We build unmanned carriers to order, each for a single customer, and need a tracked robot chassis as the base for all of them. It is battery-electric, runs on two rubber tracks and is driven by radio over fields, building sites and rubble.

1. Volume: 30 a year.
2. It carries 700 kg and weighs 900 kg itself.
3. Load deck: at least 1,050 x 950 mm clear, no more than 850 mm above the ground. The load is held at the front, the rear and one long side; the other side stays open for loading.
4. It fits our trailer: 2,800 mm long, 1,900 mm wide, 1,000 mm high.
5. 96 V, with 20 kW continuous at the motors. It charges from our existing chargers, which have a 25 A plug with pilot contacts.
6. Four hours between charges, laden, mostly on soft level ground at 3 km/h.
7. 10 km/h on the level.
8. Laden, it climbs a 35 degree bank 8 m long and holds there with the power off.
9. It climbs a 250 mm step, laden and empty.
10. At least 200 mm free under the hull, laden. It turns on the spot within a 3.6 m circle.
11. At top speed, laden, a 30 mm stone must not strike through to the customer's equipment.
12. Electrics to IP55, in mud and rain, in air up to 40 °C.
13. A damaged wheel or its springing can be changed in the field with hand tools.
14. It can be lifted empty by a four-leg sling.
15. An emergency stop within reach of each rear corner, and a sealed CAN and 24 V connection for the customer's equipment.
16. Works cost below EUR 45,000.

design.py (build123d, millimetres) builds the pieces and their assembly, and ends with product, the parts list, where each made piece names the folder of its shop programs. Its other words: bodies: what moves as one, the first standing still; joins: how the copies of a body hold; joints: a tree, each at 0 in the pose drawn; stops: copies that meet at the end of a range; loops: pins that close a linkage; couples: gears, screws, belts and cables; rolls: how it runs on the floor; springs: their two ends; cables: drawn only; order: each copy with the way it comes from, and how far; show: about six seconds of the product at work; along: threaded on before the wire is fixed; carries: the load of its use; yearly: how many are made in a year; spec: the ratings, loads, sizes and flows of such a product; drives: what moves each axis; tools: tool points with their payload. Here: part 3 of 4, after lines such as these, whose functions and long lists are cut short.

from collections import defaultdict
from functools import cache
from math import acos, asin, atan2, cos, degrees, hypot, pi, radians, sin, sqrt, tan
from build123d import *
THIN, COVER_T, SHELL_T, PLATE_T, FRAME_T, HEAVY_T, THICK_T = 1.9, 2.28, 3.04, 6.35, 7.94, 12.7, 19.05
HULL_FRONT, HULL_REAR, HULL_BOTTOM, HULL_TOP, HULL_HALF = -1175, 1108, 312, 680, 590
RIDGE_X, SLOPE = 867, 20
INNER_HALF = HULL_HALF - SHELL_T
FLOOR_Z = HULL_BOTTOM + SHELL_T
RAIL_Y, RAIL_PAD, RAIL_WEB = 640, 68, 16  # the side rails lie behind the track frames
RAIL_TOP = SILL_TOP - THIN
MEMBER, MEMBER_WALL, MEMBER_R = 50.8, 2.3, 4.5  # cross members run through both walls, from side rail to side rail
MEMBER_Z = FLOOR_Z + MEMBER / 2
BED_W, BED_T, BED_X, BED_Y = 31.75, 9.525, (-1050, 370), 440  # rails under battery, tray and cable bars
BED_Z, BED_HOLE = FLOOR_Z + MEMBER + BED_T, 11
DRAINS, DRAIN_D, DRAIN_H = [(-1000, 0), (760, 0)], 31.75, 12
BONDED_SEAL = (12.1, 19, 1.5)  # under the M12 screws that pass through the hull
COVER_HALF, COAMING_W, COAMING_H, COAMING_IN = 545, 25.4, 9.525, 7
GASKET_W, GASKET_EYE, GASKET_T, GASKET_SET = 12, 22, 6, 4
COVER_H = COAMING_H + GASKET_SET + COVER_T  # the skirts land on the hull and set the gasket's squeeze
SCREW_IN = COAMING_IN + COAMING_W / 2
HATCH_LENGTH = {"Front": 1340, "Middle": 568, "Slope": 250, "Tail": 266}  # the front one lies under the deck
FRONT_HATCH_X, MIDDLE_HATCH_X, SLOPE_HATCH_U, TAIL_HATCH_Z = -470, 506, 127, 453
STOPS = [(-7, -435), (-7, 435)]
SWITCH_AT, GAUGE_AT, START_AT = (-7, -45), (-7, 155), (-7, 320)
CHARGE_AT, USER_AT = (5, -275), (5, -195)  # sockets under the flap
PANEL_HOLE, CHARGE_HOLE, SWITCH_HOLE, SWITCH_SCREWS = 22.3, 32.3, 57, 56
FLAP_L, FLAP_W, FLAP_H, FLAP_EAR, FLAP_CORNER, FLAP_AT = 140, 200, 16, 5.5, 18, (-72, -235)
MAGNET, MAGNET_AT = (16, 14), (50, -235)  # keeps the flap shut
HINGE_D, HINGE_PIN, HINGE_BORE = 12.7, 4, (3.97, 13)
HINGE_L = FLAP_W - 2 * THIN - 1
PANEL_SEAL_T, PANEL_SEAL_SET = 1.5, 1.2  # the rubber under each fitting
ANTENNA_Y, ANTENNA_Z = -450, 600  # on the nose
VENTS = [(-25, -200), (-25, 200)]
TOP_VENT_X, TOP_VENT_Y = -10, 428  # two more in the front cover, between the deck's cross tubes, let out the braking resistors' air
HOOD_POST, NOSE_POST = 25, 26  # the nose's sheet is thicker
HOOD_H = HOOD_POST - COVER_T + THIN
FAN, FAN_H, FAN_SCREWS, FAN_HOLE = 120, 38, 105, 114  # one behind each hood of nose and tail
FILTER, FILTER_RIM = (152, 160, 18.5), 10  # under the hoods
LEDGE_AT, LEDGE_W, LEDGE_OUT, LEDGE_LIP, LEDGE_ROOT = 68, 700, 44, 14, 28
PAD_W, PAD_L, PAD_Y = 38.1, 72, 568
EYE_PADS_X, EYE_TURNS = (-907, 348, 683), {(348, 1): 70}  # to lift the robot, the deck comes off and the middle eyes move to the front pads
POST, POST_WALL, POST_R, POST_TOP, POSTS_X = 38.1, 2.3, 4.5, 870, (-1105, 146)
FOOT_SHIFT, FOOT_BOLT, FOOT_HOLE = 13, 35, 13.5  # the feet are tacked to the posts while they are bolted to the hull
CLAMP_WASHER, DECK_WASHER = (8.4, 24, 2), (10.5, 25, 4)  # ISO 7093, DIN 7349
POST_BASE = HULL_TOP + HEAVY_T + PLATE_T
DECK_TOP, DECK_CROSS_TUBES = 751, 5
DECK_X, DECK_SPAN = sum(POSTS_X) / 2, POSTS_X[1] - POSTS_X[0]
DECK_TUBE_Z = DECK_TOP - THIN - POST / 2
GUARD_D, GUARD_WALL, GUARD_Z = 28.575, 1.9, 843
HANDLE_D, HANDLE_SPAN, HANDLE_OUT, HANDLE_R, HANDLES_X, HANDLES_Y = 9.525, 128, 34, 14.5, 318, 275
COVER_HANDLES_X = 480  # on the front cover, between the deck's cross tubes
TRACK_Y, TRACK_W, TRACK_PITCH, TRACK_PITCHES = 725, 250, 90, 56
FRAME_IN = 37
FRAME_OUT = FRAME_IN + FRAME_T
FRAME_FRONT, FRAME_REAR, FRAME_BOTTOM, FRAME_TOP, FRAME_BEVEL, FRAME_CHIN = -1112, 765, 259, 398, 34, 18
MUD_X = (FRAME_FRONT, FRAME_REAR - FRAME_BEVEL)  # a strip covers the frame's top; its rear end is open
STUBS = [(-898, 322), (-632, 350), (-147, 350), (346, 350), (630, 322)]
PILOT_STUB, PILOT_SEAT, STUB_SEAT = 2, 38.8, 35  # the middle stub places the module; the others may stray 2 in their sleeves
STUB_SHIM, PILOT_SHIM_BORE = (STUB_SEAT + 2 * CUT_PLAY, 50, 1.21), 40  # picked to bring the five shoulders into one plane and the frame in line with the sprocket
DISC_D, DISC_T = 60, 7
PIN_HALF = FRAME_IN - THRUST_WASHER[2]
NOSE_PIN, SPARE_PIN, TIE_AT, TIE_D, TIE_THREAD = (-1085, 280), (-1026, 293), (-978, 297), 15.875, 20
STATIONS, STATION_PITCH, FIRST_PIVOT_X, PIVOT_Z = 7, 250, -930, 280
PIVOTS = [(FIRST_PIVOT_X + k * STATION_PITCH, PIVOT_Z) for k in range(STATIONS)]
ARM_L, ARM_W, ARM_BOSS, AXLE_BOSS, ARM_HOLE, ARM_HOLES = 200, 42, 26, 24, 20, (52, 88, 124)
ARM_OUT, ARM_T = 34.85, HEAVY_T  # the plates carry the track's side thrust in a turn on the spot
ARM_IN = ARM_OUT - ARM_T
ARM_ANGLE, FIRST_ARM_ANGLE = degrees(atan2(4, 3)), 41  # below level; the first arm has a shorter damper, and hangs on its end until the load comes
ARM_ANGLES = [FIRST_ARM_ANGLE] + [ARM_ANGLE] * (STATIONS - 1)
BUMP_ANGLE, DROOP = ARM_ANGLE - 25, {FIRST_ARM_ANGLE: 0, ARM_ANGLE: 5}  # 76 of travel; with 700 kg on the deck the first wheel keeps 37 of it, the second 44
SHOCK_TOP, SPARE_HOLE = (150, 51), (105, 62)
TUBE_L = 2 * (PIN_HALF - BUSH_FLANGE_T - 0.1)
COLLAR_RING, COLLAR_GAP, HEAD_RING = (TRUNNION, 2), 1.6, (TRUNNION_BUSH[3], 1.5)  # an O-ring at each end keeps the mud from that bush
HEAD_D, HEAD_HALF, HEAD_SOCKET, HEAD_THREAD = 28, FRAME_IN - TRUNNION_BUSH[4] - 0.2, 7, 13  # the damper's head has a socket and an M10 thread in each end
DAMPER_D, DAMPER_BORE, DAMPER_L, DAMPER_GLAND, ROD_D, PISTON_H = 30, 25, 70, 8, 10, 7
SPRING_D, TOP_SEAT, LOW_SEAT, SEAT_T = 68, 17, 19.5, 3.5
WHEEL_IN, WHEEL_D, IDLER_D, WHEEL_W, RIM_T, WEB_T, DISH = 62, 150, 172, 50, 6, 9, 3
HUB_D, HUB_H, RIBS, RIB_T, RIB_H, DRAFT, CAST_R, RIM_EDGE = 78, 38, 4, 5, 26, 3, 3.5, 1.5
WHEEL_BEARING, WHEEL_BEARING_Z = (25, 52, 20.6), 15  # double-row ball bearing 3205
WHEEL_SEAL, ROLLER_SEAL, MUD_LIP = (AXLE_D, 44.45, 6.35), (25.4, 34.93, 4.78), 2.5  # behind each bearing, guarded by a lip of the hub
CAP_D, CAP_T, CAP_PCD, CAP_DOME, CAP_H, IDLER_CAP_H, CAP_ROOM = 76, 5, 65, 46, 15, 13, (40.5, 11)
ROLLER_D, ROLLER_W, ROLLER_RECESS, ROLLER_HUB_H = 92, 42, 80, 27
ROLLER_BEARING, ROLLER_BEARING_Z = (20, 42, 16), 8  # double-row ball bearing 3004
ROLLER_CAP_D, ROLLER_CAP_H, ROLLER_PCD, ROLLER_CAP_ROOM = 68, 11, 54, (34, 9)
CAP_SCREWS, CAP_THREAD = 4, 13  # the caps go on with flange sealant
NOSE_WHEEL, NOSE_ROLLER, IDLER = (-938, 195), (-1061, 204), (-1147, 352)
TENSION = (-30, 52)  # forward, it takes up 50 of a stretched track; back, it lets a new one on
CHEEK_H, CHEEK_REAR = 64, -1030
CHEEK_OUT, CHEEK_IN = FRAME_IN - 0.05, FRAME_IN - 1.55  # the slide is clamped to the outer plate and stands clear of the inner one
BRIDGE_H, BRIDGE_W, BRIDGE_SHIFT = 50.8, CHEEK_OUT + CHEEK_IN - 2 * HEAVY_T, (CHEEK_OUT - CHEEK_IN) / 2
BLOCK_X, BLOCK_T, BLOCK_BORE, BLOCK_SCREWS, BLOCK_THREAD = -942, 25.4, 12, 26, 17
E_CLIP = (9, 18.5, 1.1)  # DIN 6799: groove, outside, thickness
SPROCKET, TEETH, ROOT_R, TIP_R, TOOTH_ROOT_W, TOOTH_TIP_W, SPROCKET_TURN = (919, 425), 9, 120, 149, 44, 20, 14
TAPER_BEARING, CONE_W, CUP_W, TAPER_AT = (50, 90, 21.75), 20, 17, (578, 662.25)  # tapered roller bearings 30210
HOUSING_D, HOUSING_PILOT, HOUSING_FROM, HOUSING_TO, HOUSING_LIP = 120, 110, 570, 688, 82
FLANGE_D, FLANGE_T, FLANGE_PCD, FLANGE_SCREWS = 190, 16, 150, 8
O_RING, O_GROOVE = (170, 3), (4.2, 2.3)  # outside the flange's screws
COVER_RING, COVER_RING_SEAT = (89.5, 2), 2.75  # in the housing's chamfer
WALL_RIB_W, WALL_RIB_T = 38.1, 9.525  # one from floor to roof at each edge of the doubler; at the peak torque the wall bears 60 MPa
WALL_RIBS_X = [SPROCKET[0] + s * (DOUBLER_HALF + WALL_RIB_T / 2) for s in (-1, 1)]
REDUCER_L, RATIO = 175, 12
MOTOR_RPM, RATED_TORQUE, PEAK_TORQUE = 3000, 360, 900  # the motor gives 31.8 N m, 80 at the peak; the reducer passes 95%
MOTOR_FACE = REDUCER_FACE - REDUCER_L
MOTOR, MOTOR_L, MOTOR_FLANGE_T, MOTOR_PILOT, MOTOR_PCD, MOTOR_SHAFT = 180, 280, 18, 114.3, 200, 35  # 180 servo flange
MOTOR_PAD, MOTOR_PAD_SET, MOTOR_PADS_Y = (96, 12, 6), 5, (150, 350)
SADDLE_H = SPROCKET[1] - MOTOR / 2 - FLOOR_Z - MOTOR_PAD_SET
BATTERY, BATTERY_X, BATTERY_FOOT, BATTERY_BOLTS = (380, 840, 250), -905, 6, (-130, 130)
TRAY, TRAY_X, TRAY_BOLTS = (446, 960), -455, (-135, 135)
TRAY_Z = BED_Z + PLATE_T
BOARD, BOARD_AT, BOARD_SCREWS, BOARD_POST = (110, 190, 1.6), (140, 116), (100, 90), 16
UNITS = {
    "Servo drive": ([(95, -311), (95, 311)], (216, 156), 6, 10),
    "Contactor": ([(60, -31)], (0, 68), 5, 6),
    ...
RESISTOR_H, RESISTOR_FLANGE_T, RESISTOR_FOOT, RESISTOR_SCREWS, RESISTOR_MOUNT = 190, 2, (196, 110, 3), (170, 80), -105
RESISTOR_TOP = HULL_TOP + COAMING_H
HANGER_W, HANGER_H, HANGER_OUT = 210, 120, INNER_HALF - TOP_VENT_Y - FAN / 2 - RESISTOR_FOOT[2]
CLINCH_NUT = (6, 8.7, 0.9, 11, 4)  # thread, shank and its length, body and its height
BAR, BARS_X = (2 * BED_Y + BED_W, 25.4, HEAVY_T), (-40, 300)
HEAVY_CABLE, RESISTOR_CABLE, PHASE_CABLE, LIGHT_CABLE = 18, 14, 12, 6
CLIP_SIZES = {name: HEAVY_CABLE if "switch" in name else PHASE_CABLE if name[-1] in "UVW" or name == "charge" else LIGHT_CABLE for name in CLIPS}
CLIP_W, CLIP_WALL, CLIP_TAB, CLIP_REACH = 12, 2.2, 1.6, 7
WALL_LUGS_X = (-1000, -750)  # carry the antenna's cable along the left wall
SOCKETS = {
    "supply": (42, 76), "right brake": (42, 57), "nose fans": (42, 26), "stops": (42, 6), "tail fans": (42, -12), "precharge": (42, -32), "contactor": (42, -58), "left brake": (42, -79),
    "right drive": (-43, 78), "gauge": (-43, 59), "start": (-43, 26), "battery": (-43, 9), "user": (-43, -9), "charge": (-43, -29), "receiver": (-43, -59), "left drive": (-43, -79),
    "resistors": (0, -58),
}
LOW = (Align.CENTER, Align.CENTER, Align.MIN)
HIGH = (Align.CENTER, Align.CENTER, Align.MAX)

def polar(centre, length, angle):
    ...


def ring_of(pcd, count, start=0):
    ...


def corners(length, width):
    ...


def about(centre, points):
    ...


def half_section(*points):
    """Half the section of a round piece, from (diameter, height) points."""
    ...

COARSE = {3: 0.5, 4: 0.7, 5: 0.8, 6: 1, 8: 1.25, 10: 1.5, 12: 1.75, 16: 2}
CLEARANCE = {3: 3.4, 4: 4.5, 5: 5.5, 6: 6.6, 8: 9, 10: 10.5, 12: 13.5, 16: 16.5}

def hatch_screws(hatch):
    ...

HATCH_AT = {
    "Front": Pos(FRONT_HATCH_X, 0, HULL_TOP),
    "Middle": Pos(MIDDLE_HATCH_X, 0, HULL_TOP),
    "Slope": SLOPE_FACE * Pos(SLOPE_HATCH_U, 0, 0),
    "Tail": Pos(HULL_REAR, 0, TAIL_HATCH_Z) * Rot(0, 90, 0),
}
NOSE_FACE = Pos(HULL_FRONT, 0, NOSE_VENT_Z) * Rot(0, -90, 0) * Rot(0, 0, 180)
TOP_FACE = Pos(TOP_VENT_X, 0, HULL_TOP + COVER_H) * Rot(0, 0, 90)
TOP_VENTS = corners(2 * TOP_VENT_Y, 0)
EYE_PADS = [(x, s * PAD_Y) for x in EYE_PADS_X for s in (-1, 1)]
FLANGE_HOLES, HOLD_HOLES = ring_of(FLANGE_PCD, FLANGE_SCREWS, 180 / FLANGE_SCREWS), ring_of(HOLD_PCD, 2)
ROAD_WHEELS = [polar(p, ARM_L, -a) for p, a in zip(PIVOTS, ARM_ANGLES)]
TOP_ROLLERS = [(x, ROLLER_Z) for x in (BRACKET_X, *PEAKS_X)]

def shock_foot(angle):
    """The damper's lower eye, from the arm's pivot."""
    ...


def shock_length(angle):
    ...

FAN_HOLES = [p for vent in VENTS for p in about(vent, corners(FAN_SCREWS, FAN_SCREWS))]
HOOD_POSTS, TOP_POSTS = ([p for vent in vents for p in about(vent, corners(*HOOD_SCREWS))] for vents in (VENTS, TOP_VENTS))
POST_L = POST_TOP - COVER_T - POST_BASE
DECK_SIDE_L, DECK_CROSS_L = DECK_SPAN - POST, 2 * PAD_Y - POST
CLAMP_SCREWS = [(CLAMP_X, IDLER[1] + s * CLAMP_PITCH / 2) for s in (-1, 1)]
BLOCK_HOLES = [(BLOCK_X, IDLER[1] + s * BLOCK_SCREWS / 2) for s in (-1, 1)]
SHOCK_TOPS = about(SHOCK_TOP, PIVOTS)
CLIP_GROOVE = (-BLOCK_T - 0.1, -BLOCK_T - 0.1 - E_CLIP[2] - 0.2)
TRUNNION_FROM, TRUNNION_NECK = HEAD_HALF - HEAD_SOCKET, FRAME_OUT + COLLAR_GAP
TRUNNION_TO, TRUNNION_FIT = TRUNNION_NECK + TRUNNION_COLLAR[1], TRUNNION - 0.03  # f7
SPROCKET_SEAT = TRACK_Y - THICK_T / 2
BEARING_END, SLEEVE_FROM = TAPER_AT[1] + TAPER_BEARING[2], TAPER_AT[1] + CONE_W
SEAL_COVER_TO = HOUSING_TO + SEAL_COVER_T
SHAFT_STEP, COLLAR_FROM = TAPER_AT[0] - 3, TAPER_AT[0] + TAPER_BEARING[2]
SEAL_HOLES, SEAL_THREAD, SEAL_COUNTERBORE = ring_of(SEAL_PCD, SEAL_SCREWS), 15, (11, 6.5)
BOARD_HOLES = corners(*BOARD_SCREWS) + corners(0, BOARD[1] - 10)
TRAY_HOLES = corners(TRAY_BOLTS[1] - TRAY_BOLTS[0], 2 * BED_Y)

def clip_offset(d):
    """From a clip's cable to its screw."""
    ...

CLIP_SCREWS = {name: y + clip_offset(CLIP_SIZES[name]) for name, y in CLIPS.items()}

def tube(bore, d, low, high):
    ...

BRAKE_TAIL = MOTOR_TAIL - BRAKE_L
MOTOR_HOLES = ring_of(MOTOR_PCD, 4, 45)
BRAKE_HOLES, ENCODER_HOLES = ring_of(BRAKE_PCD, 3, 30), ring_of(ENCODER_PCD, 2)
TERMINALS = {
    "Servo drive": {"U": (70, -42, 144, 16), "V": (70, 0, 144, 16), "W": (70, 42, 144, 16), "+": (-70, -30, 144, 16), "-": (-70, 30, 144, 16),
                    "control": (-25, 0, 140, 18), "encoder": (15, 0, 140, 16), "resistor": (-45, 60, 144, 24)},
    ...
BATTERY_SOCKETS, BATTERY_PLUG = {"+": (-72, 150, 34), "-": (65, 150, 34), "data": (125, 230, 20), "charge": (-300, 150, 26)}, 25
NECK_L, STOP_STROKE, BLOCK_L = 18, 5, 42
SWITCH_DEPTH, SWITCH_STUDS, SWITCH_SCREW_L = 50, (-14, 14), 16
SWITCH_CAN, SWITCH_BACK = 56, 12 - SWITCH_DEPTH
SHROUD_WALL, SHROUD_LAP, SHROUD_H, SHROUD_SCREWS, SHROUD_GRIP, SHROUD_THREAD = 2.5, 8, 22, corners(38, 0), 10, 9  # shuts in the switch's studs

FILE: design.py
@cache
def make_switch_shroud():
    """From the switch's back. It laps the switch's case and closes round the insulation of both cables; only a key takes it off."""
    bore, floor = SWITCH_CAN + 0.2, SHROUD_WALL - SHROUD_H
    with BuildPart() as shroud:
        revolve(half_section((0, -SHROUD_H), (bore + 2 * SHROUD_WALL, -SHROUD_H), (bore + 2 * SHROUD_WALL, SHROUD_LAP), (bore, SHROUD_LAP), (bore, floor), (0, floor)), Axis.Z)
        with Locations(*SHROUD_SCREWS):
            Cylinder(12 / 2, SHROUD_H, align=HIGH)
            Hole(CLEARANCE[4] / 2)
            with Locations((0, 0, -SHROUD_GRIP)):
                Cylinder(8.5 / 2, SHROUD_H, align=HIGH, mode=Mode.SUBTRACT)
        with Locations(*((0, y, floor) for y in SWITCH_STUDS)):
            Cylinder(HEAVY_CABLE / 2 + SHROUD_WALL, 10, align=HIGH)
            Hole(HEAVY_CABLE / 2 + 0.2)
    return shroud.part


@cache
def make_switch_knob():
    with BuildPart() as knob:
        revolve(half_section((0, 30.1), (29.9, 30.1), (29.9, 37.9), (20, 37.9), (20, 45.1), (52, 45.1), (52, 51), (48, 53), (0, 53)), Axis.Z)
        with Locations((0, 0, 53)):
            Box(9, 44, 6, align=LOW)
    return knob.part


@cache
def make_flap_magnet():
    with BuildPart() as magnet:
        Cylinder(MAGNET[0] / 2, MAGNET[1], align=LOW)
        Cylinder(4 / 2, 7, align=LOW, mode=Mode.SUBTRACT)
    return magnet.part


@cache
def make_switch_seal():
    with BuildPart() as seal:
        with BuildSketch():
            RectangleRounded(70, 70, 5)
            Circle(SWITCH_HOLE / 2, mode=Mode.SUBTRACT)
            with Locations(*corners(SWITCH_SCREWS, SWITCH_SCREWS)):
                Circle(3.9 / 2, mode=Mode.SUBTRACT)
        extrude(amount=PANEL_SEAL_T)
    return seal.part


@cache
def make_filter():
    length, width, height = FILTER
    with BuildPart() as cassette:
        with BuildSketch():
            RectangleRounded(length, width, 5)
        extrude(amount=height)
        with Locations((0, 0, 1), (0, 0, height - 1)):
            Box(length - 2 * FILTER_RIM, width - 2 * FILTER_RIM, 2, mode=Mode.SUBTRACT)
    return cassette.part


@cache
def make_cable_clip(d):
    """About its screw; the cable runs along x."""
    with BuildPart() as clip:
        with BuildSketch():
            with Locations((0, (6 - clip_offset(d)) / 2)):
                Rectangle(CLIP_W, 6 + clip_offset(d))
            Circle(5.3 / 2, mode=Mode.SUBTRACT)
        extrude(amount=CLIP_TAB)
        with BuildSketch(Plane.YZ):
            with Locations((-clip_offset(d), d / 2 + CLIP_WALL)):
                Circle(d / 2 + CLIP_WALL - 0.2)
                Circle(d / 2, mode=Mode.SUBTRACT)
        extrude(amount=CLIP_W / 2, both=True)
    return clip.part


@cache
def make_fan():
    """It draws the air in at z = 0 and blows it out past its struts."""
    with BuildPart() as fan:
        with BuildSketch():
            RectangleRounded(FAN, FAN, 6)
            Circle(FAN_HOLE / 2, mode=Mode.SUBTRACT)
            Circle(24)
            with Locations(*corners(FAN_SCREWS, FAN_SCREWS)):
                Circle(4 / 2, mode=Mode.SUBTRACT)
        extrude(amount=-FAN_H)
        with Locations((0, 0, -FAN_H)):
            Box(FAN - 2, 6, 4, align=LOW)
        with Locations((0, 0, -FAN_H / 2 + 2)):
            with PolarLocations(38, 7):
                Box(33, 30, 1.5, rotation=(40, 0, 0))
    return fan.part


# ---------------------------------------------------------------- bought: fasteners


# thread: head diameter, head height, key
CAP_HEAD = {4: (7, 4, 3), 5: (8.5, 5, 4), 6: (10, 6, 5), 8: (13, 8, 6), 10: (16, 10, 8), 12: (18, 12, 10), 16: (24, 16, 14)}
BUTTON_HEAD = {3: (5.7, 1.65, 2), 4: (7.6, 2.2, 2.5), 5: (9.5, 2.75, 3), 6: (10.5, 3.3, 4), 8: (14, 4.4, 5), 10: (17.5, 5.5, 6), 16: (28, 8.8, 10)}
HEX_HEAD = {10: (16, 6.4), 12: (18, 7.5)}


@cache
def make_cap_screw(d, length):
    head, height, key = CAP_HEAD[d]
    with BuildPart() as screw:
        revolve(half_section((0, -length), (d, -length), (d, 0), (head, 0), (head, 0.9 * height), (0.88 * head, height), (0, height)), Axis.Z)
        with BuildSketch(Plane.XY.offset(height)):
            RegularPolygon(key / 2, 6, major_radius=False)
        extrude(amount=-0.55 * height, mode=Mode.SUBTRACT)
    return screw.part


@cache
def make_button_screw(d, length, flange=0):
    head, height, key = BUTTON_HEAD[d]
    with BuildPart() as screw:
        with BuildSketch(Plane.XZ):
            with BuildLine():
                Polyline((0.25 * head, height), (0, height), (0, -length), (d / 2, -length), (d / 2, 0), (head / 2, 0), (head / 2, 0.15 * height))
                RadiusArc((head / 2, 0.15 * height), (0.25 * head, height), -0.55 * head)
            make_face()
        revolve(axis=Axis.Z)
        if flange:
            Cylinder(flange / 2, 0.2 * d, align=LOW)
        with BuildSketch(Plane.XY.offset(height)):
            RegularPolygon(key / 2, 6, major_radius=False)
        extrude(amount=-0.6 * height, mode=Mode.SUBTRACT)
    return screw.part


@cache
def make_hex_bolt(d, length):
    with BuildPart() as bolt:
        with BuildSketch():
            RegularPolygon(HEX_HEAD[d][0] / 2, 6, major_radius=False)
        extrude(amount=HEX_HEAD[d][1])
        Cylinder(d / 2, length, align=HIGH)
    return bolt.part


@cache
def make_nut(d, flats, height, collar=0):
    with BuildPart() as nut:
        with BuildSketch():
            RegularPolygon(flats / 2, 6, major_radius=False)
        extrude(amount=height)
        revolve(half_section((0, 0), (flats, 0), (1.16 * flats, 0.06 * flats), (1.16 * flats, height - 0.06 * flats), (flats, height), (0, height)), Axis.Z, mode=Mode.INTERSECT)
        if collar:
            Cylinder(0.46 * flats, height + collar, align=LOW)
        Hole(d / 2)
    return nut.part


@cache
def make_lock_nut(d, pitch, outside, height):
    """A bearing nut with four slots and a nylon ring."""
    with BuildPart() as nut:
        revolve(half_section((d, 0), (outside - 4, 0), (outside, 1.2), (outside, 0.7 * height), (outside - 4, 0.7 * height), (outside - 5, height), (d, height)), Axis.Z)
        with PolarLocations(outside / 2, 4):
            Box(3.6, 4, height, align=LOW, mode=Mode.SUBTRACT)
    return nut.part


DOME_THREAD = 9


@cache
def make_dome_nut():
    with BuildPart() as nut:
        with BuildSketch():
            RegularPolygon(10 / 2, 6, major_radius=False)
        extrude(amount=6)
        Cylinder(14.2 / 2, 1.2, align=LOW)
        Cylinder(9.5 / 2, 13, align=LOW)
        fillet(nut.edges().sort_by(Axis.Z)[-1], 4.5)
        Cylinder(6 / 2, DOME_THREAD, align=LOW, mode=Mode.SUBTRACT)
    return nut.part


@cache
def make_stud(d, length):
    with BuildPart() as stud:
        Cylinder(d / 2, length, align=HIGH)
        chamfer(stud.edges().sort_by(Axis.Z)[0], 0.6)
    return stud.part


@cache
def make_dowel(d, length):
    with BuildPart() as dowel:
        Cylinder(d / 2, length, align=LOW)
        chamfer(dowel.edges().filter_by(GeomType.CIRCLE), 0.4)
    return dowel.part


@cache
def make_clip():
    groove, outside, thickness = E_CLIP
    with BuildPart() as clip:
        Cylinder(outside / 2, thickness, align=LOW)
        Hole(groove / 2)
        Box(outside, 0.85 * groove, thickness, align=(Align.MIN, Align.CENTER, Align.MIN), mode=Mode.SUBTRACT)
    return clip.part


@cache
def make_standoff(d, shank, length):
    # its hexagon head is clinched flush into the sheet's far face
    return tube(d, shank, 0, length)


@cache
def make_clinch_nut():
    bore, shank, shank_l, body, height = CLINCH_NUT
    with BuildPart() as nut:
        revolve(half_section((bore, -shank_l), (shank, -shank_l), (shank, 0), (body, 0), (body, height), (bore, height)), Axis.Z)
    return nut.part


EYE_SHANK = 27

@cache
def make_lifting_eye():
    with BuildPart() as eye:  # DIN 580 M16
        with Locations((0, 0, 34)):
            Torus(24.5, 7, rotation=(90, 0, 0))
        revolve(half_section((0, -EYE_SHANK), (16, -EYE_SHANK), (16, 0), (35, 0), (35, 5), (22, 12), (0, 12)), Axis.Z)
    return eye.part


# ---------------------------------------------------------------- where each copy goes, and in what order

places, bodies = defaultdict(list), defaultdict(list, hull=[])
order, joins, joints, stops, loops, couples, springs, drives = [], [], [], [], [], [], [], []
UP, DOWN, FORWARD, BACK, AXIS = (0, 0, 1), (0, 0, -1), (-1, 0, 0), (1, 0, 0), [0, 1, 0]
SIDES = {"left": -1, "right": 1}


def upright(y, thick, at=(0, 0), turn=0):
    """A flat piece drawn in side view, centred on the plane y."""
    return Pos(at[0], y + thick / 2, at[1]) * Rot(90, 0, 0) * Rot(0, 0, turn)


def across(at, y, way, turn=0):
    """A round piece whose z runs across the robot, toward way."""
    return Pos(at[0], y, at[1]) * Rot(-90 * way, 0, 0) * Rot(0, 0, turn)


def on_wall(x, z, s):
    """On the inner face of a hull's side, with y pointing up."""
    return across((x, z), s * INNER_HALF, -s, 180 * (s < 0))


def spot(place, *point):
    return [round(v, 3) for v in (place * Pos(*point)).position]


def normal(place, sign=1):
    return [round(sign * v, 6) for v in Plane(place).z_dir]


def on(place, points, z=0):
    return [place * Pos(x, y, z) for x, y in points]


def put(piece, place, body="hull"):
    places[piece].append(place)
    bodies[body].append(name := f"{piece}-{len(places[piece])}")
    return name


def step(steps, copies, way=None, travel=0):
    steps.append({"put": copies, "from": list(way), "travel": travel} if way else {"put": copies})
    return list(copies)


def fit(steps, piece, spots, way=None, travel=0, body="hull"):
    return step(steps, [put(piece, place, body) for place in spots], way, travel)


def screw_in(steps, piece, spots, travel, body="hull"):
    """Screws, nuts and pins that come along their own z."""
    return fit(steps, piece, spots, normal(spots[0]), travel, body)


def washered(steps, screw, washer, t, spots, travel, body="hull"):
    screw_in(steps, washer, spots, travel, body)
    return screw_in(steps, screw, [place * Pos(0, 0, t) for place in spots], travel, body)


def built(name, steps):
    order.append({"group": name, "steps": steps})
    return ["@" + name]


def join(how, these, those):
    joins.extend([a, b, how] for a in these for b in those)


def join_pairs(how, these, those):
    joins.extend([a, b, how] for a, b in zip(these, those))


def hinge(name, on_body, at, axis=AXIS, **more):
    joints.append({"name": name, "type": "hinge", "on": on_body, "moves": name, "at": list(at), "axis": list(axis), **more})


def weld_hull():
    floor = fit(order, "Hull floor", [Pos()])
    join("press", fit(order, "Nose standoff", on(NOSE_FACE, HOOD_POSTS, -SHELL_T), BACK, 50), floor)
    join("weld", fit(order, "Drain boss", [Pos(x, y, HULL_BOTTOM - DRAIN_H) for x, y in DRAINS], DOWN, 30), floor)
    members = fit(order, "Cross member", [Pos(x, RAIL_Y, MEMBER_Z) * Rot(90, 0, 0) for x, _ in STUBS], UP, 400)
    join("weld", members, floor)
    join("weld", fit(order, "Bed rail", [Pos(sum(BED_X) / 2, s * BED_Y, FLOOR_Z + MEMBER) for s in (-1, 1)], UP, 400), members[:-1])
    saddle = fit(order, "Motor saddle", [Pos(SPROCKET[0], 0, FLOOR_Z)], UP, 400)
    join("weld", saddle, floor)
    sides, ribs = [], []
    for name, s in SIDES.items():
        steps, bench, inward, wall = [], [], (0, -s, 0), on_wall(TOP_VENT_X, RESISTOR_TOP + RESISTOR_MOUNT, s)
        side = fit(steps, "Hull side", [upright(s * (HULL_HALF - SHELL_T / 2), SHELL_T)])
        doubler = fit(steps, "Drive doubler", [upright(s * (INNER_HALF - HEAVY_T / 2), HEAVY_T, SPROCKET)], inward, 30)
        pair = step(steps, [put(f"{end} rib", Pos(x, s * (INNER_HALF - WALL_RIB_W / 2), FLOOR_Z)) for end, x in zip(("Front", "Rear"), WALL_RIBS_X)], inward, 30)
        hanger = fit(bench, "Resistor hanger", [wall])
        join("press", screw_in(bench, "Clinch nut", [p * BEHIND for p in on(wall, corners(*RESISTOR_SCREWS), HANGER_OUT)], 20), hanger)
        step(steps, built(f"{name} hanger", bench), inward, 30)
        lugs = fit(steps, "Wall lug", WALL_LUGS, inward, 30) if s < 0 else []
        join("weld", doubler + pair + hanger + lugs, side)
        join("weld", pair, doubler)
        step(order, built(f"{name} wall", steps), (0, s, 0), 140)
        join("weld", side, floor + members)
        join("weld", doubler + pair, floor)
        sides += side
        ribs += pair
    tail = fit(order, "Tail frame", [HATCH_AT["Tail"] * Pos(0, 0, -SHELL_T)], BACK, 30)
    join("weld", tail, floor + sides)
    steps = []
    top = fit(steps, "Hull top", [Pos()])
    join("weld", fit(steps, "Eye cup", on(Pos(), EYE_PADS, HULL_TOP - SHELL_T), DOWN, 30), top)
    step(order, built("roof", steps), UP, 120)
    join("weld", top, floor + sides + tail + ribs)
    for hatch, at in HATCH_AT.items():
        along, base = HATCH_LENGTH[hatch] / 2 - SCREW_IN, tail if hatch == "Tail" else top
        cross = fit(order, "Tail cross bar" if hatch == "Tail" else "Top cross bar", [at * Pos(s * along, 0, 0) * Rot(0, 0, 90) for s in (-1, 1)], normal(at), 40)
        join("weld", cross + fit(order, f"{hatch} side bar", on(at, corners(0, 2 * (COVER_HALF - SCREW_IN))), normal(at), 40), base)
    join("weld", fit(order, "Eye pad", on(Pos(), EYE_PADS, HULL_TOP), UP, 40), top)
    join("weld", fit(order, "Deck pad", [foot * Pos(0, 0, -HEAVY_T) for foot in FEET], UP, 40), top)
    # the side rails go on last, each with its five stubs bolted into one jig, so that the hull's seams cannot pull them out of line; the jig stays on while the sill is welded
    for (name, s), side in zip(SIDES.items(), sides):
        steps, out = [], (0, s, 0)
        rail = fit(steps, "Side rail", [upright(s * (RAIL_Y + HEAVY_T / 2), HEAVY_T)])
        for k, at in enumerate(STUBS):
            join("weld", fit(steps, "Pilot stub" if k == PILOT_STUB else "Stub", [across(at, s * (RAIL_Y + HEAVY_T), s)], out, 30), rail)
        step(order, built(f"{name} rail", steps), out, 30)
        join("weld", rail, members)
        join("weld", fit(order, "Sill", [Pos(0, s * HULL_HALF, RAIL_TOP + THIN * (s < 0)) * Rot(90 - 90 * s, 0, 0)], UP, 300), rail + [side])
    # the hull is tested for leaks and painted before anything else goes on
    washered(order, "Drain plug", "Bonded seal", BONDED_SEAL[2], [Pos(x, y, HULL_BOTTOM - DRAIN_H) * Rot(180, 0, 0) for x, y in DRAINS], 30)
    join("glue", fit(order, "Motor pad", [Pos(SPROCKET[0], s * y, FLOOR_Z + SADDLE_H) for y in MOTOR_PADS_Y for s in (-1, 1)], UP, 30), saddle)


def fit_drive(name, s):
    """Brake motor and reducer inside the hull, the sprocket's shaft in its housing from outside."""
    out, inward, sprocket, rotor = (0, s, 0), (0, -s, 0), f"{name} sprocket", f"{name} rotor"
    fixed, turning = across(SPROCKET, 0, s, 180 * (s > 0)), across(SPROCKET, 0, s, -s * SPROCKET_TURN)
    flip, steps = Rot(180, 0, 0), []
    case, output, sun = step(steps, [put("Reducer case", fixed), put("Reducer output", turning, sprocket), put("Reducer input", fixed, rotor)])
    stator, shaft = step(steps, [put("Motor stator", fixed), put("Motor rotor", fixed, rotor)], inward, 100)
    screw_in(steps, "Motor screw", [p * flip for p in on(fixed, MOTOR_HOLES, MOTOR_FACE - MOTOR_FLANGE_T)], 300)
    step(steps, [put("Brake magnet", fixed), put("Brake disc", fixed, rotor)], inward, 110)
    screw_in(steps, "Brake screw", [p * flip for p in on(fixed, BRAKE_HOLES, BRAKE_TAIL + 40)], 110)
    step(steps, [put("Encoder", fixed), put("Encoder hub", fixed, rotor)], inward, 40)
    screw_in(steps, "Encoder screw", [p * flip for p in on(fixed, ENCODER_HOLES, BRAKE_TAIL - 4)], 50)
    order.append({"put": built(f"{name} gear motor", steps), "path": [[0, 0, 48], [0, -s * 30, 0], [MIDDLE_HATCH_X - SPROCKET[0], 0, 0], [0, -s * 60, 0], [0, 0, 400]]})
    screw_in(order, "Reducer screw", on(fixed, HOLD_HOLES, INNER_HALF), 40)  # finger-tight: the housing's pilot still centres the reducer

    steps = []
    drive_shaft = fit(steps, "Drive shaft", [turning], body=sprocket)
    for seat in (turning * Pos(0, 0, COLLAR_FROM) * flip, turning * Pos(0, 0, TAPER_AT[1])):
        cone, _ = step(steps, [put("Bearing cone", seat, sprocket), put("Bearing cup", seat)], normal(seat), 140)
        join("press", [cone], drive_shaft)
    join("press", fit(steps, "Seal sleeve", [turning], out, 120, sprocket), drive_shaft)
    spindle, steps = built(f"{name} spindle", steps), []
    lid = fit(steps, "Seal cover", [fixed])
    join("press", fit(steps, "Shaft seal", [fixed], inward, 30), lid)
    fit(steps, "Cover O-ring", [fixed * Pos(0, 0, HOUSING_TO - 0.4 * COVER_RING[1])], inward, 20)
    seal_cover, steps = built(f"{name} seal cover", steps), []
    fit(steps, "Bearing housing", [fixed])
    step(steps, spindle, out, 200)
    fit(steps, "Shim", [fixed * Pos(0, 0, BEARING_END)], out, 120)
    step(steps, seal_cover, out, 120)
    screw_in(steps, "Seal cover screw", on(fixed, SEAL_HOLES, SEAL_COVER_TO - SEAL_COUNTERBORE[1]), 110)
    fit(steps, "Flange O-ring", [fixed * Pos(0, 0, HULL_HALF + O_GROOVE[1] - O_RING[1] / 2)], inward, 110)
    step(order, built(f"{name} bearing unit", steps), out, 120)
    washered(order, "Flange screw", "Bonded seal", BONDED_SEAL[2], on(fixed, FLANGE_HOLES, HULL_HALF + FLANGE_T), 240)

    steps = []
    hub = fit(steps, "Sprocket hub", [turning], body=sprocket)
    wheel = fit(steps, "Sprocket", [turning * Pos(0, 0, SPROCKET_SEAT)], out, 90, sprocket)
    join("weld", wheel, hub)
    step(order, built(f"{name} sprocket wheel", steps), out, 100)
    join("clamp", fit(order, "Locking ring", [turning], out, 50, sprocket), hub + drive_shaft)

    hinge(sprocket, "hull", (SPROCKET[0], s * TRACK_Y, SPROCKET[1]))
    hinge(rotor, "hull", (SPROCKET[0], s * MOTOR_FACE, SPROCKET[1]))
    couples.append({"follows": rotor, "drive": sprocket, "ratio": RATIO, "between": [sun, output], "unit": True})
    drives.append({"joint": sprocket, "by": [stator, shaft], "rated": RATED_TORQUE, "peak": PEAK_TORQUE, "speed": MOTOR_RPM * 6 / RATIO, "brake": True})
    return wheel[0]


# wheel: its cap and cap screw; the hub's height, the screw's seat and circle; bearing
WHEEL_KITS = {
    "Road wheel": ("Hub cap", "Hub screw", HUB_H, CAP_T, CAP_PCD, "Wheel", WHEEL_BEARING_Z, WHEEL_BEARING),
    "Idler": ("Idler cap", "Flat cap screw", HUB_H, IDLER_CAP_H, CAP_PCD, "Wheel", WHEEL_BEARING_Z, WHEEL_BEARING),
    "Roller": ("Roller cap", "Flat cap screw", ROLLER_HUB_H, ROLLER_CAP_H, ROLLER_PCD, "Roller", ROLLER_BEARING_Z, ROLLER_BEARING),
}


def fit_wheels(steps, piece, name, at, s, carrier, sprocket):
    """A pair of wheels, one on each end of a fixed axle."""
    cap, screw, hub, seat, pcd, size, bearing_z, bearing = WHEEL_KITS[piece]
    for which, way in (("outer", s), ("inner", -s)):
        body, bench, out = f"{name} {which}", [], (0, way, 0)
        face = across(at, s * TRACK_Y + way * WHEEL_IN, way, 40)
        wheel = fit(bench, piece, [face], body=body)
        join("press", fit(bench, f"{size} seal", [face * Pos(0, 0, MUD_LIP)], out, 60, body), wheel)
        ring, _ = step(bench, [put(f"{size} outer ring", face * Pos(0, 0, bearing_z), body), put(f"{size} inner ring", face * Pos(0, 0, bearing_z), carrier)], out, 50)
        join("press", [ring], wheel)
        step(steps, built(body, bench), out, 70)
        fit(steps, f"{size} nut", [face * Pos(0, 0, bearing_z + bearing[2])], out, 30, carrier)
        fit(steps, cap, [face * Pos(0, 0, hub)], out, 30, body)
        screw_in(steps, screw, on(face, ring_of(pcd, CAP_SCREWS), hub + seat), 30, body)
        hinge(body, carrier, spot(face, 0, 0, bearing_z + bearing[2] / 2))
        couples.append({"follows": body, "drive": f"{name.split()[0]} sprocket", "between": [wheel[0], sprocket], "belt": f"Track-{1 + (s > 0)}"})


def weld_arm(steps, name, pivot, angle, s):
    """A swing arm with its bushes; it is welded with a gauge sleeve bolted between its lugs. The tube's seams lie between the plates."""
    y, out = s * TRACK_Y, (0, s, 0)
    plates = fit(steps, "Arm plate", [upright(y - s * (ARM_IN + ARM_T / 2), ARM_T, pivot, -angle)], body=name)
    pivot_tube = fit(steps, "Pivot tube", [across(pivot, y, s)], out, 40, name)
    fixed_axle = fit(steps, "Wheel axle", [across(polar(pivot, ARM_L, -angle), y, s)], out, 110, name)
    plates += fit(steps, "Arm plate", [upright(y + s * (ARM_IN + ARM_T / 2), ARM_T, pivot, -angle)], out, 100, name)
    join("weld", pivot_tube + fixed_axle, plates)
    for way in (-1, 1):
        join("press", screw_in(steps, "Pivot bush", [across(pivot, y + way * TUBE_L / 2, way)], 40, name), pivot_tube)
        screw_in(steps, "Pivot wiper", [across(pivot, y + way * (TUBE_L / 2 + PIN_HALF) / 2, way)], 20, name)


def fit_station(steps, arm, pivot, angle, s):
    """A swing arm with its pin and its coil-over damper. It goes up between the plates of the closed frame.
    From outside, four screws and two trunnion pins let it out again, the first one once the nose is off."""
    y, first, bench = s * TRACK_Y, "First " if angle != ARM_ANGLE else "", []
    top, foot = about(pivot, [SHOCK_TOP, shock_foot(angle)])
    down = Vector(foot[0] - top[0], 0, foot[1] - top[1]).normalized()
    at_top = Location(Plane((top[0], y, top[1]), x_dir=(down.Z, 0, -down.X), z_dir=down))
    at_foot = at_top * Pos(0, 0, shock_length(angle)) * Rot(0, 180, 0)
    case, rod = (f"{arm.replace('arm', 'damper')} {part}" for part in ("case", "rod"))
    weld_arm(bench, arm, pivot, angle, s)
    parts = (("damper body", at_top, case), ("damper rod", at_foot, rod), ("shock spring", at_top * Pos(0, 0, TOP_SEAT), case))
    unit = step(bench, [put((first + piece).capitalize(), place, body) for piece, place, body in parts], normal(at_top, -1), 90)
    fit(bench, "Eye spacer", [across(foot, y + way * ARM_IN, -way) for way in (-1, 1)], normal(at_top), 150, arm)
    screw_in(bench, "Shock bolt", [across(foot, y + s * ARM_OUT, s)], 170, arm)
    screw_in(bench, "Shock nut", [across(foot, y - s * ARM_OUT, -s)], 90, arm)
    fit(bench, "Pivot pin", [across(pivot, y, s)], (0, s, 0), 120)
    for way in (-1, 1):
        screw_in(bench, "Thrust washer", [across(pivot, y + way * PIN_HALF, way)], 80)
    step(steps, built(arm, bench), DOWN, 160)
    for way in (-1, 1):
        pin, bench = across(top, y, way), []
        fit(bench, "Trunnion pin", [pin], body=case)
        fit(bench, "Collar wiper", [pin * Pos(0, 0, TRUNNION_NECK - COLLAR_GAP / 2)], normal(pin, -1), 30, case)
        step(steps, built(f"{case} {'outer' if way == s else 'inner'} pin", bench), normal(pin), 80)
        screw_in(steps, "Trunnion screw", [pin * Pos(0, 0, TRUNNION_TO)], 90, case)

    travel = [round(BUMP_ANGLE - angle, 2), DROOP[angle]]
    hinge(arm, "hull", (pivot[0], y, pivot[1]), range=travel)
    hinge(case, "hull", spot(at_top, 0, 0, 0))
    joints.append({"name": rod, "type": "slide", "on": case, "moves": rod, "at": spot(at_top, 0, 0, DAMPER_L), "axis": normal(at_top)})
    loops.append({"between": [rod, arm], "at": spot(at_foot, 0, 0, 0), "axis": AXIS})
    # the spring's lower seat is on the damper's rod, and presses on the arm through the eye
    springs.append({"copy": unit[2], "from": [case, spot(at_top, 0, 0, TOP_SEAT)], "to": [arm, spot(at_foot, 0, 0, LOW_SEAT)]})
    stops.extend({"joint": arm, "at": end, "between": unit[:2]} for end in travel)


def forward_of(x, s):
    """On the tension screw's axis, with z pointing forward."""
    return Pos(x, s * TRACK_Y, IDLER[1]) * Rot(0, -90, 0) * Rot(0, 0, 90)


def fit_tension_screw(steps, name, s):
    pusher, bench, seat = f"{name} tension screw", [], forward_of(BLOCK_X - BLOCK_T / 2, s)
    fit(bench, "Tension block", [forward_of(BLOCK_X, s)])
    screw = screw_in(bench, "Tension screw", [seat], 40, pusher)
    join("snap", fit(bench, "Screw clip", [seat * Pos(0, 0, CLIP_GROOVE[0] - 0.1 - E_CLIP[2]) * Rot(0, 0, 90)], UP, 30, pusher), screw)
    step(steps, built(pusher, bench), (0, s, 0), 160)
    hinge(pusher, "hull", (BLOCK_X, s * TRACK_Y, IDLER[1]), BACK, range=[-360 * end / COARSE[16] for end in reversed(TENSION)])
    return pusher, screw[0]


def fit_tensioner(steps, name, s, pusher, screw):
    y, slide, bench, out = s * TRACK_Y, f"{name} tensioner", [], (0, s, 0)
    cheeks = fit(bench, "Slide cheek", [upright(y - s * (CHEEK_IN - HEAVY_T / 2), HEAVY_T)], body=slide)
    bridge = fit(bench, "Slide bridge", [forward_of(CHEEK_REAR, s) * Rot(0, 0, 90 - 90 * s) * Pos(BRIDGE_SHIFT, 0, 0)], out, 40, slide)
    idler_axle = fit(bench, "Wheel axle", [across(IDLER, y, s)], out, 110, slide)
    cheeks += fit(bench, "Slide cheek", [upright(y + s * (CHEEK_OUT - HEAVY_T / 2), HEAVY_T)], out, 100, slide)
    join("weld", bridge + idler_axle, cheeks)
    step(steps, built(slide, bench), FORWARD, 220)
    clamps = washered(steps, "Tensioner screw", "Clamp washer", CLAMP_WASHER[2], [across(at, y + s * FRAME_OUT, s) for at in CLAMP_SCREWS], 90, slide)
    # a 19 spanner turns the tension screw through the window; the screw locks itself, and the two clamp screws are tightened from outside once the track is taut
    joints.append({"name": slide, "type": "slide", "on": "hull", "moves": slide, "at": [IDLER[0], y, IDLER[1]], "axis": list(BACK), "range": list(TENSION)})
    couples.append({"follows": slide, "drive": pusher, "ratio": -COARSE[16] / 360, "between": [bridge[0], screw]})
    return slide, clamps[0]


def fit_module(name, s, sprocket):
    """One track module, built on the bench and slid onto the hull's five stubs."""
    y, out, inward, steps = s * TRACK_Y, (0, s, 0), (0, -s, 0), []
    plate_at = lambda way: upright(y + way * (FRAME_IN + FRAME_T / 2), FRAME_T)
    heads = lambda spots, way, more=0: [across(at, y + way * (FRAME_OUT + more), way) for at in spots]
    inner = fit(steps, "Frame plate", [plate_at(-s)])
    bracket = fit(steps, "Roller bracket", [plate_at(-s)], UP, 160)
    strip = fit(steps, "Mud strip", [Pos(sum(MUD_X) / 2, y, FRAME_TOP - SHELL_T)], out, 30)
    join("weld", bracket + strip, inner)
    pins = (NOSE_PIN, SPARE_PIN)

    def fit_bushes(steps, plate, way):
        seats = [across(at, y + way * FRAME_IN, -way) for at in SHOCK_TOPS]
        join("press", screw_in(steps, "Trunnion bush", seats, 90), plate)
        screw_in(steps, "Head wiper", [seat * Pos(0, 0, (FRAME_IN - HEAD_HALF) / 2) for seat in seats], 90)

    def screw_plate(way):
        screw_in(steps, "Pivot screw", heads([SPARE_PIN], way), 100)
        screw_in(steps, "Tie screw", heads([TIE_AT], way), 100)
        screw_in(steps, "Tensioner screw", heads(BLOCK_HOLES, way), 100)

    # axles, sleeves and pins stand loose in the inner plate until the outer one is on; their screws are tightened once the arms are in
    fit_bushes(steps, inner, -s)
    fit(steps, "Return axle", [across(at, y, s) for at in TOP_ROLLERS], out, 160)
    fit(steps, "Frame sleeve", [across(at, y, s) for at in STUBS], out, 160)
    fit(steps, "Thrust washer", [across(at, y - s * FRAME_IN, s) for at in pins], out, 160)
    fit(steps, "Pivot pin", [across(at, y, s) for at in pins], out, 160)
    fit(steps, "Frame tie", [across(TIE_AT, y, s)], out, 160)
    tension_screw = fit_tension_screw(steps, name, s)
    arms, bench = [f"{name} arm {k + 1}" for k in range(STATIONS)], []
    screw_plate(-s)
    fit(steps, "Thrust washer", [across(at, y + s * PIN_HALF, s) for at in pins], out, 100)
    outer = fit(bench, "Frame plate", [plate_at(s)])
    join("weld", fit(bench, "Roller bracket", [plate_at(s)], UP, 30), outer)
    fit_bushes(bench, outer, s)
    step(steps, built(f"{name} outer plate", bench), out, 120)
    screw_plate(s)
    for arm, pivot, angle in zip(arms, PIVOTS, ARM_ANGLES):
        fit_station(steps, arm, pivot, angle, s)
    for way in (-1, 1):
        screw_in(steps, "Pivot screw", heads(PIVOTS[1:], way), 100)
        screw_in(steps, "Roller spacer", heads(TOP_ROLLERS, way), 70)
    slide, clamp = fit_tensioner(steps, name, s, *tension_screw)
    stops.extend({"joint": slide, "at": end, "between": [clamp, *outer]} for end in TENSION)

    bench = []
    nose = fit(bench, "Nose plate", [upright(y - s * (FRAME_OUT + PLATE_T / 2), PLATE_T)])
    nose_axles = fit(bench, "Wheel axle", [across(NOSE_WHEEL, y, s)], out, 90) + fit(bench, "Roller axle", [across(NOSE_ROLLER, y, s)], out, 90)
    nose += fit(bench, "Nose plate", [upright(y + s * (FRAME_OUT + PLATE_T / 2), PLATE_T)], out, 90)
    join("weld", nose_axles, nose)
    step(steps, built(f"{name} nose", bench), DOWN, 220)
    for way in (-1, 1):
        screw_in(steps, "Nose screw", heads([NOSE_PIN, PIVOTS[0]], way, PLATE_T), 100)

    for k, (arm, at) in enumerate(zip(arms, ROAD_WHEELS)):
        fit_wheels(steps, "Road wheel", f"{name} wheel {k + 1}", at, s, arm, sprocket)
    fit_wheels(steps, "Road wheel", f"{name} nose wheel", NOSE_WHEEL, s, "hull", sprocket)
    fit_wheels(steps, "Idler", f"{name} idler", IDLER, s, slide, sprocket)
    for k, at in enumerate((NOSE_ROLLER, *TOP_ROLLERS)):
        fit_wheels(steps, "Roller", f"{name} roller {k + 1}", at, s, "hull", sprocket)
    for k, at in enumerate(STUBS):
        screw_in(order, "Pilot shim" if k == PILOT_STUB else "Stub shim", [across(at, y - s * (FRAME_OUT + STUB_SHIM[2]), s)], 100)
    step(order, built(f"{name} module", steps), out, 260)
    screw_in(order, "Clamp disc", heads(STUBS, s), 90)
    screw_in(order, "Disc screw", heads(STUBS, s, DISC_T), 120)
    order.append({"put": [put("Track", Pos(0, y, 0))], "in_place": "wound"})


TRAY_AT = Pos(TRAY_X, 0, TRAY_Z)
BATTERY_AT = Pos(BATTERY_X, 0, BED_Z)
BOARD_PLACE = Pos(TRAY_X + BOARD_AT[0], BOARD_AT[1], BED_Z + BOARD_POST)
BARS_AT = [Pos(x, 0, BED_Z) for x in BARS_X]
ANTENNA_AT = Pos(HULL_FRONT, ANTENNA_Y, ANTENNA_Z) * Rot(0, -90, 0)
WALL_LUGS = [on_wall(x, ANTENNA_Z + clip_offset(LIGHT_CABLE), -1) for x in WALL_LUGS_X]
SEALED, SQUEEZED = Pos(0, 0, PANEL_SEAL_SET), Pos(0, 0, (PANEL_SEAL_SET - PANEL_SEAL_T) / 2)
PANEL, TAIL_PANEL = HATCH_AT["Slope"] * Pos(0, 0, COVER_H), HATCH_AT["Tail"] * Pos(0, 0, COVER_H)
FEET = [Pos(x + k * FOOT_SHIFT, s * PAD_Y, HULL_TOP + HEAVY_T) * Rot(0, 0, 90 - 90 * k) for x, k in zip(POSTS_X, (-1, 1)) for s in (-1, 1)]
BEHIND = Pos(0, 0, -COVER_T) * Rot(180, 0, 0)
# the nose fans have their struts inboard and blow in; the tail fans have them on the cover and blow out
NOSE_FANS = on(NOSE_FACE, VENTS, -SHELL_T)
TAIL_FANS = [place * Rot(180, 0, 0) for place in on(TAIL_PANEL, VENTS, -COVER_T - FAN_H)]
RESISTORS = [Pos(TOP_VENT_X, s * TOP_VENT_Y, RESISTOR_TOP) * Rot(0, 0, 90 - 90 * s) for s in SIDES.values()]


def fit_sealed(steps, piece, place, seal="Panel seal"):
    """A fitting on its rubber seal."""
    screw_in(steps, seal, [place * SQUEEZED], 40)
    screw_in(steps, piece, [place * SEALED], 40)


def fit_hoods(wall, face, top, vents=VENTS, posts=HOOD_POSTS):
    """On standoffs that stand out of the wall's face by top."""
    join("glue", screw_in(order, "Filter gasket", on(face, vents), 60), [f"{wall}-1"])
    screw_in(order, "Filter", on(face, vents, top - FILTER[2]), 60)
    screw_in(order, "Vent hood", on(face, vents, top + THIN - HOOD_H), 60)
    screw_in(order, "Hood screw", on(face, posts, top + THIN), 40)


def fit_electrics():
    fit_sealed(order, "Antenna", ANTENNA_AT)
    order.append({"put": [put("Panel nut", ANTENNA_AT * Pos(0, 0, -SHELL_T) * Rot(180, 0, 0))], "path": [[150, 0, 0], [0, 0, 200]]})
    for piece, z in (("Light clip", COAMING_H), ("Clip screw", COAMING_H + CLIP_TAB)):
        order.append({"put": [put(piece, lug * Pos(0, 0, z)) for lug in WALL_LUGS], "path": [[0, 120, 0], [0, 0, 200]]})
    order.append({"put": [put("Fan", place) for place in NOSE_FANS], "path": [[150, 0, 0], [0, 0, 300]]})
    screw_in(order, "Fan screw", on(NOSE_FACE, FAN_HOLES), 60)
    fit(order, "Battery", [BATTERY_AT], UP, 400)
    screw_in(order, "Bed screw", on(BATTERY_AT, [(x, s * BED_Y) for x in BATTERY_BOLTS for s in (-1, 1)], BATTERY_FOOT), 350)
    steps = []
    tray = fit(steps, "Tray", [Pos(TRAY_X, 0, BED_Z)])
    join("press", fit(steps, "Board standoff", on(BOARD_PLACE, BOARD_HOLES, -BOARD_POST), DOWN, 30), tray)
    fit(steps, "Controller board", [BOARD_PLACE], UP, 20)
    screw_in(steps, "Board screw", on(BOARD_PLACE, BOARD_HOLES, BOARD[2]), 20)
    for name, (spots, pitch, thread, foot) in UNITS.items():
        fit(steps, name, on(TRAY_AT, spots), UP, 100)
        screw_in(steps, "Drive screw" if thread == 6 else "Unit screw", on(TRAY_AT, [p for at in spots for p in about(at, corners(*pitch))], foot), 100)
    step(order, built("tray", steps), UP, 400)
    screw_in(order, "Bed screw", on(TRAY_AT, TRAY_HOLES), 350)
    fit(order, "Cable bar", [at * Rot(0, 0, 90) for at in BARS_AT], UP, 400)
    screw_in(order, "Tie screw", [place for at in BARS_AT for place in on(at, corners(0, 2 * BED_Y), BAR[2])], 350)
    for clip, d in (("Light clip", LIGHT_CABLE), ("Phase clip", PHASE_CABLE), ("Heavy clip", HEAVY_CABLE)):
        washered(order, "Clip screw", clip, CLIP_TAB, [at * Pos(0, y, BAR[2]) for at in BARS_AT for name, y in CLIP_SCREWS.items() if CLIP_SIZES[name] == d], 350)
    resistors = fit(order, "Brake resistor", RESISTORS, UP, 260)
    for s in SIDES.values():
        foot = on(on_wall(TOP_VENT_X, RESISTOR_TOP + RESISTOR_MOUNT, s), corners(*RESISTOR_SCREWS), HANGER_OUT + RESISTOR_FOOT[2])
        order.append({"put": [put("Resistor screw", place) for place in foot], "path": [[0, -s * 180, 0], [0, 0, 200]]})
    join_pairs("glue", fit(order, "Filter gasket", on(TOP_FACE, TOP_VENTS, -COVER_T - GASKET_SET), UP, 40), resistors)

def fit_panel(steps, lid):
    """Flap, stops, main switch, gauge, start button and sockets of the sloped cover."""
    up, under, flap_at = normal(PANEL), normal(PANEL, -1), PANEL * Pos(*FLAP_AT)
    bar_at = flap_at * Pos(0, 0, HINGE_D / 2)
    bar = fit(steps, "Hinge bar", [bar_at * Rot(90, 0, 0)], up, 30)
    join("weld", bar, lid)
    for piece, at, size in (("Battery gauge", GAUGE_AT, "Panel"), ("Start button", START_AT, "Panel"), ("User socket", USER_AT, "Panel"), ("Charge socket", CHARGE_AT, "Charge")):
        fit_sealed(steps, piece, PANEL * Pos(*at), f"{size} seal")
        screw_in(steps, f"{size} nut", [PANEL * Pos(*at) * BEHIND], 40)
    fit(steps, "Flap magnet", [PANEL * Pos(*MAGNET_AT)], up, 30)
    screw_in(steps, "Magnet screw", [PANEL * Pos(*MAGNET_AT) * BEHIND], 30)
    flap = fit(steps, "Socket flap", [flap_at], up, 40, "flap")
    for s in (-1, 1):
        join("press", screw_in(steps, "Hinge pin", [bar_at * Rot(-90 * s, 0, 0) * Pos(0, 0, HINGE_L / 2 - 11)], 30), bar)
    opening = round(90 + degrees(asin(HINGE_D / 2 / (FLAP_H - HINGE_D / 2))), 1)
    hinge("flap", "hull", spot(bar_at, 0, 0, 0), (0, -1, 0), range=[0, opening], holds_by="hand")
    stops.extend({"joint": "flap", "at": end, "between": flap + lid} for end in (0, opening))
    for name, at in zip(SIDES, STOPS):
        button, place = f"{name} stop", PANEL * Pos(*at) * SEALED
        fit(steps, "Panel seal", [PANEL * Pos(*at) * SQUEEZED], up, 40)
        unit = step(steps, [put("Stop base", place), put("Stop button", place, button)], up, 40)
        fit(steps, "Contact block", [PANEL * Pos(*at, -COVER_T)], under, 40)
        joints.append({"name": button, "type": "slide", "on": "hull", "moves": button, "at": spot(place, 0, 0, 15), "axis": under, "range": [0, STOP_STROKE], "holds_by": unit})
        stops.extend({"joint": button, "at": end, "between": unit} for end in (0, STOP_STROKE))
    place, holes = PANEL * Pos(*SWITCH_AT) * SEALED, about(SWITCH_AT, corners(SWITCH_SCREWS, SWITCH_SCREWS))
    fit(steps, "Switch seal", [PANEL * Pos(*SWITCH_AT) * SQUEEZED], up, 40)
    unit = step(steps, [put("Switch body", place), put("Switch knob", place, "main switch")], up, 70)
    # the latches of the stop buttons and the detent of the main switch lie inside the bought units
    hinge("main switch", "hull", spot(place, 0, 0, 40), up, holds_by=unit)
    screw_in(steps, "Switch screw", on(PANEL * SEALED, holes, 5), 70)
    screw_in(steps, "Switch nut", [p * BEHIND for p in on(PANEL, holes)], 70)
    fit(steps, "Switch shroud", [place * Pos(0, 0, SWITCH_BACK)], under, 40)
    screw_in(steps, "Switch screw", [p * Rot(180, 0, 0) for p in on(place, SHROUD_SCREWS, SWITCH_BACK - SHROUD_GRIP)], 50)


def fit_tail(steps, lid):
    """Ledge and fans of the tail cover."""
    at = TAIL_PANEL * Pos(LEDGE_AT, 0, 0)
    ledge = fit(steps, "Tail ledge", [at], BACK, 30)
    ends = fit(steps, "Ledge end", [at * upright(s * (LEDGE_W + COVER_T) / 2, COVER_T) for s in (-1, 1)], BACK, 60)
    join("weld", ledge + ends, lid)
    join("weld", ends, ledge)
    join("press", fit(steps, "Hood standoff", on(TAIL_PANEL, HOOD_POSTS, -COVER_T), FORWARD, 50), lid)
    fit(steps, "Fan", TAIL_FANS, FORWARD, 30)
    screw_in(steps, "Fan screw", on(TAIL_PANEL, FAN_HOLES), 60)


def fit_grips(steps, lid):
    """Two handles to lift the front cover by, and the standoffs of its hoods."""
    join("press", fit(steps, "Hood standoff", on(TOP_FACE, TOP_POSTS, -COVER_T), DOWN, 50), lid)
    join("weld", fit(steps, "Handle", [HATCH_AT["Front"] * Pos(s * COVER_HANDLES_X, 0, COVER_H) * Rot(0, 0, 90) * Rot(90, 0, 0) for s in (-1, 1)], UP, 30), lid)


def fit_covers():
    fittings = {"Front": fit_grips, "Slope": fit_panel, "Tail": fit_tail}
    for hatch, at in HATCH_AT.items():
        up, steps = normal(at), []
        fit(order, f"{hatch} gasket", [at * Pos(0, 0, COAMING_H)], up, 40)
        if hatch == "Tail":
            screw_in(order, "Tail stud", on(at, hatch_screws(hatch), COVER_H + 7), 40)
        if hatch in fittings:
            fittings[hatch](steps, fit(steps, f"{hatch} cover", [at]))
            step(order, built(f"{hatch.lower()} panel", steps), up, 120)
        else:
            fit(order, f"{hatch} cover", [at], up, 40)
        screw_in(order, "Dome nut" if hatch == "Tail" else "Cover screw", on(at, hatch_screws(hatch), COVER_H), 70)
    fit_hoods("Tail cover", TAIL_PANEL, HOOD_POST - COVER_T)
    fit_hoods("Hull floor", NOSE_FACE, NOSE_POST - SHELL_T)
    fit_hoods("Front cover", TOP_FACE, HOOD_POST - COVER_T, TOP_VENTS, TOP_POSTS)
    screw_in(order, "Eye plug", on(Pos(), EYE_PADS[:2], HULL_TOP + THICK_T), 40)


def fit_deck():
    steps, (front, rear) = [], POSTS_X
    lengthwise = lambda y, z: Pos(front + POST / 2, y, z) * Rot(0, 90, 0) * Rot(0, 0, -90 if y > 0 else 90)
    crosswise = lambda x, z: Pos(x, DECK_CROSS_L / 2, z) * Rot(90, 0, 0) * Rot(0, 0, 180 * (x > DECK_X))
    xs = [front + k * DECK_SPAN / (DECK_CROSS_TUBES - 1) for k in range(DECK_CROSS_TUBES)]
    plate = fit(steps, "Deck plate", [Pos(DECK_X, 0, DECK_TOP - THIN)])
    sides = fit(steps, "Deck side tube", [lengthwise(s * PAD_Y, DECK_TUBE_Z) for s in (-1, 1)], DOWN, 50)
    cross = fit(steps, "Deck cross tube", [crosswise(x, DECK_TUBE_Z) for x in xs], DOWN, 50)
    posts = fit(steps, "Deck post", [Pos(x, s * PAD_Y, POST_BASE) * Rot(0, 0, -90 * s) for x in POSTS_X for s in (-1, 1)], UP, 80)
    join("weld", sides + cross, plate)
    join("weld", cross[1:-1], sides)
    join_pairs("weld", posts + posts, sides + sides + [cross[0]] * 2 + [cross[-1]] * 2)
    join_pairs("weld", fit(steps, "Post foot", FEET, DOWN, 20), posts)
    join_pairs("weld", fit(steps, "Post cap", [Pos(x, s * PAD_Y, POST_BASE + POST_L) for x in POSTS_X for s in (-1, 1)], UP, 20), posts)
    join("weld", fit(steps, "Side guard", [lengthwise(PAD_Y, GUARD_Z)], UP, 60), posts[1::2])
    front_guard, rear_guard = fit(steps, "End guard", [crosswise(x, GUARD_Z) for x in POSTS_X], UP, 60)
    join_pairs("weld", [front_guard] * 2 + [rear_guard] * 2, posts)
    for k, s in enumerate((-1, 1)):
        join("weld", fit(steps, "Handle", [Pos(DECK_X + x, s * (PAD_Y + POST / 2), DECK_TUBE_Z) * Rot(0, 0, 90 - 90 * s) for x in (-HANDLES_X, HANDLES_X)], (0, s, 0), 30), [sides[k]])
        join("weld", fit(steps, "Handle", [Pos(POSTS_X[k] + s * POST / 2, y, DECK_TUBE_Z) * Rot(0, 0, -90 * s) for y in (-HANDLES_Y, HANDLES_Y)], (s, 0, 0), 50), [cross[-k]])
    step(order, built("deck", steps), UP, 100)
    washered(order, "Deck bolt", "Deck washer", DECK_WASHER[2], [foot * Pos(FOOT_BOLT - FOOT_SHIFT, 0, PLATE_T) for foot in FEET], 200)
    screw_in(order, "Lifting eye", [Pos(x, y, HULL_TOP + THICK_T) * Rot(0, 0, EYE_TURNS.get((x, y / PAD_Y), 0)) for x, y in EYE_PADS[2:]], 200)


def driving(forward, turned=0, lifted=0):
    move = {"roll": forward}
    for name, s in SIDES.items():
        move[f"{name} sprocket"] = round(-360 * (forward + s * radians(turned) * TRACK_Y) / (TEETH * TRACK_PITCH))
        move |= {f"{name} arm {k + 1}": round(0.9 * (BUMP_ANGLE - angle)) * (k + 1 == lifted) for k, angle in enumerate(ARM_ANGLES)}
    return move


weld_hull()
for side_name, side_sign in SIDES.items():
    fit_module(side_name, side_sign, fit_drive(side_name, side_sign))
fit_electrics()
fit_covers()
fit_deck()


# ---------------------------------------------------------------- cables


def cable(d, colour, *points):
    """Straight runs between the points, with bends of 3.2 diameters."""
    points = [Vector(*p) for p in points]
    ways = [(b - a).normalized() for a, b in zip(points, points[1:])]
    through = [(points[0], ways[0])]
    for corner, before, after in zip(points[1:], ways, ways[1:]):
        setback = 3.2 * d * tan(radians(before.get_angle(after)) / 2)
        through += [(corner - before * setback, before), (corner + after * setback, after)] if setback > 0.1 else []
    through.append((points[-1], ways[-1]))
    return {"d": d, "finish": f"{colour} rubber", "through": [["hull", [round(v, 2) for v in p], [round(v, 4) for v in way]] for p, way in through]}


def rise(point, z):
    return [tuple(point), (point[0], point[1], z)]


def over_tray(points, z):
    return [(TRAY_X + x, y, z) for x, y in points]


def arch(d, colour, z, a, b, *via):
    """Up from one terminal, along at the height z, and down onto the other."""
    return cable(d, colour, *rise(a, z), *over_tray(via, z), *rise(b, z)[::-1])


def terminal(unit, name, copy=0):
    return spot(places[unit][copy], *TERMINALS[unit][name][:3])


def socket(name):
    return spot(BOARD_PLACE, *SOCKETS[name], BOARD[2])


def from_battery(name, d, colour, end):
    """Straight out of the battery's socket, and down onto a terminal."""
    y, z, _ = BATTERY_SOCKETS[name]
    plug, bend = (spot(BATTERY_AT, BATTERY[0] / 2 + BATTERY_PLUG + out, y, z) for out in (0, 2 * d))
    return cable(d, colour, plug, bend, *rise(end, plug[2])[::-1])


def under_panel(at, depth, z):
    """From a terminal under the sloped cover, square to it, down to the height z."""
    start = spot(PANEL, *at, -depth)
    return [start, (start[0] - (start[2] - z) * tan(radians(SLOPE)), start[1], z)]


def on_drive(at, s):
    return (SPROCKET[0], s * at[1], SPROCKET[1] + at[0])
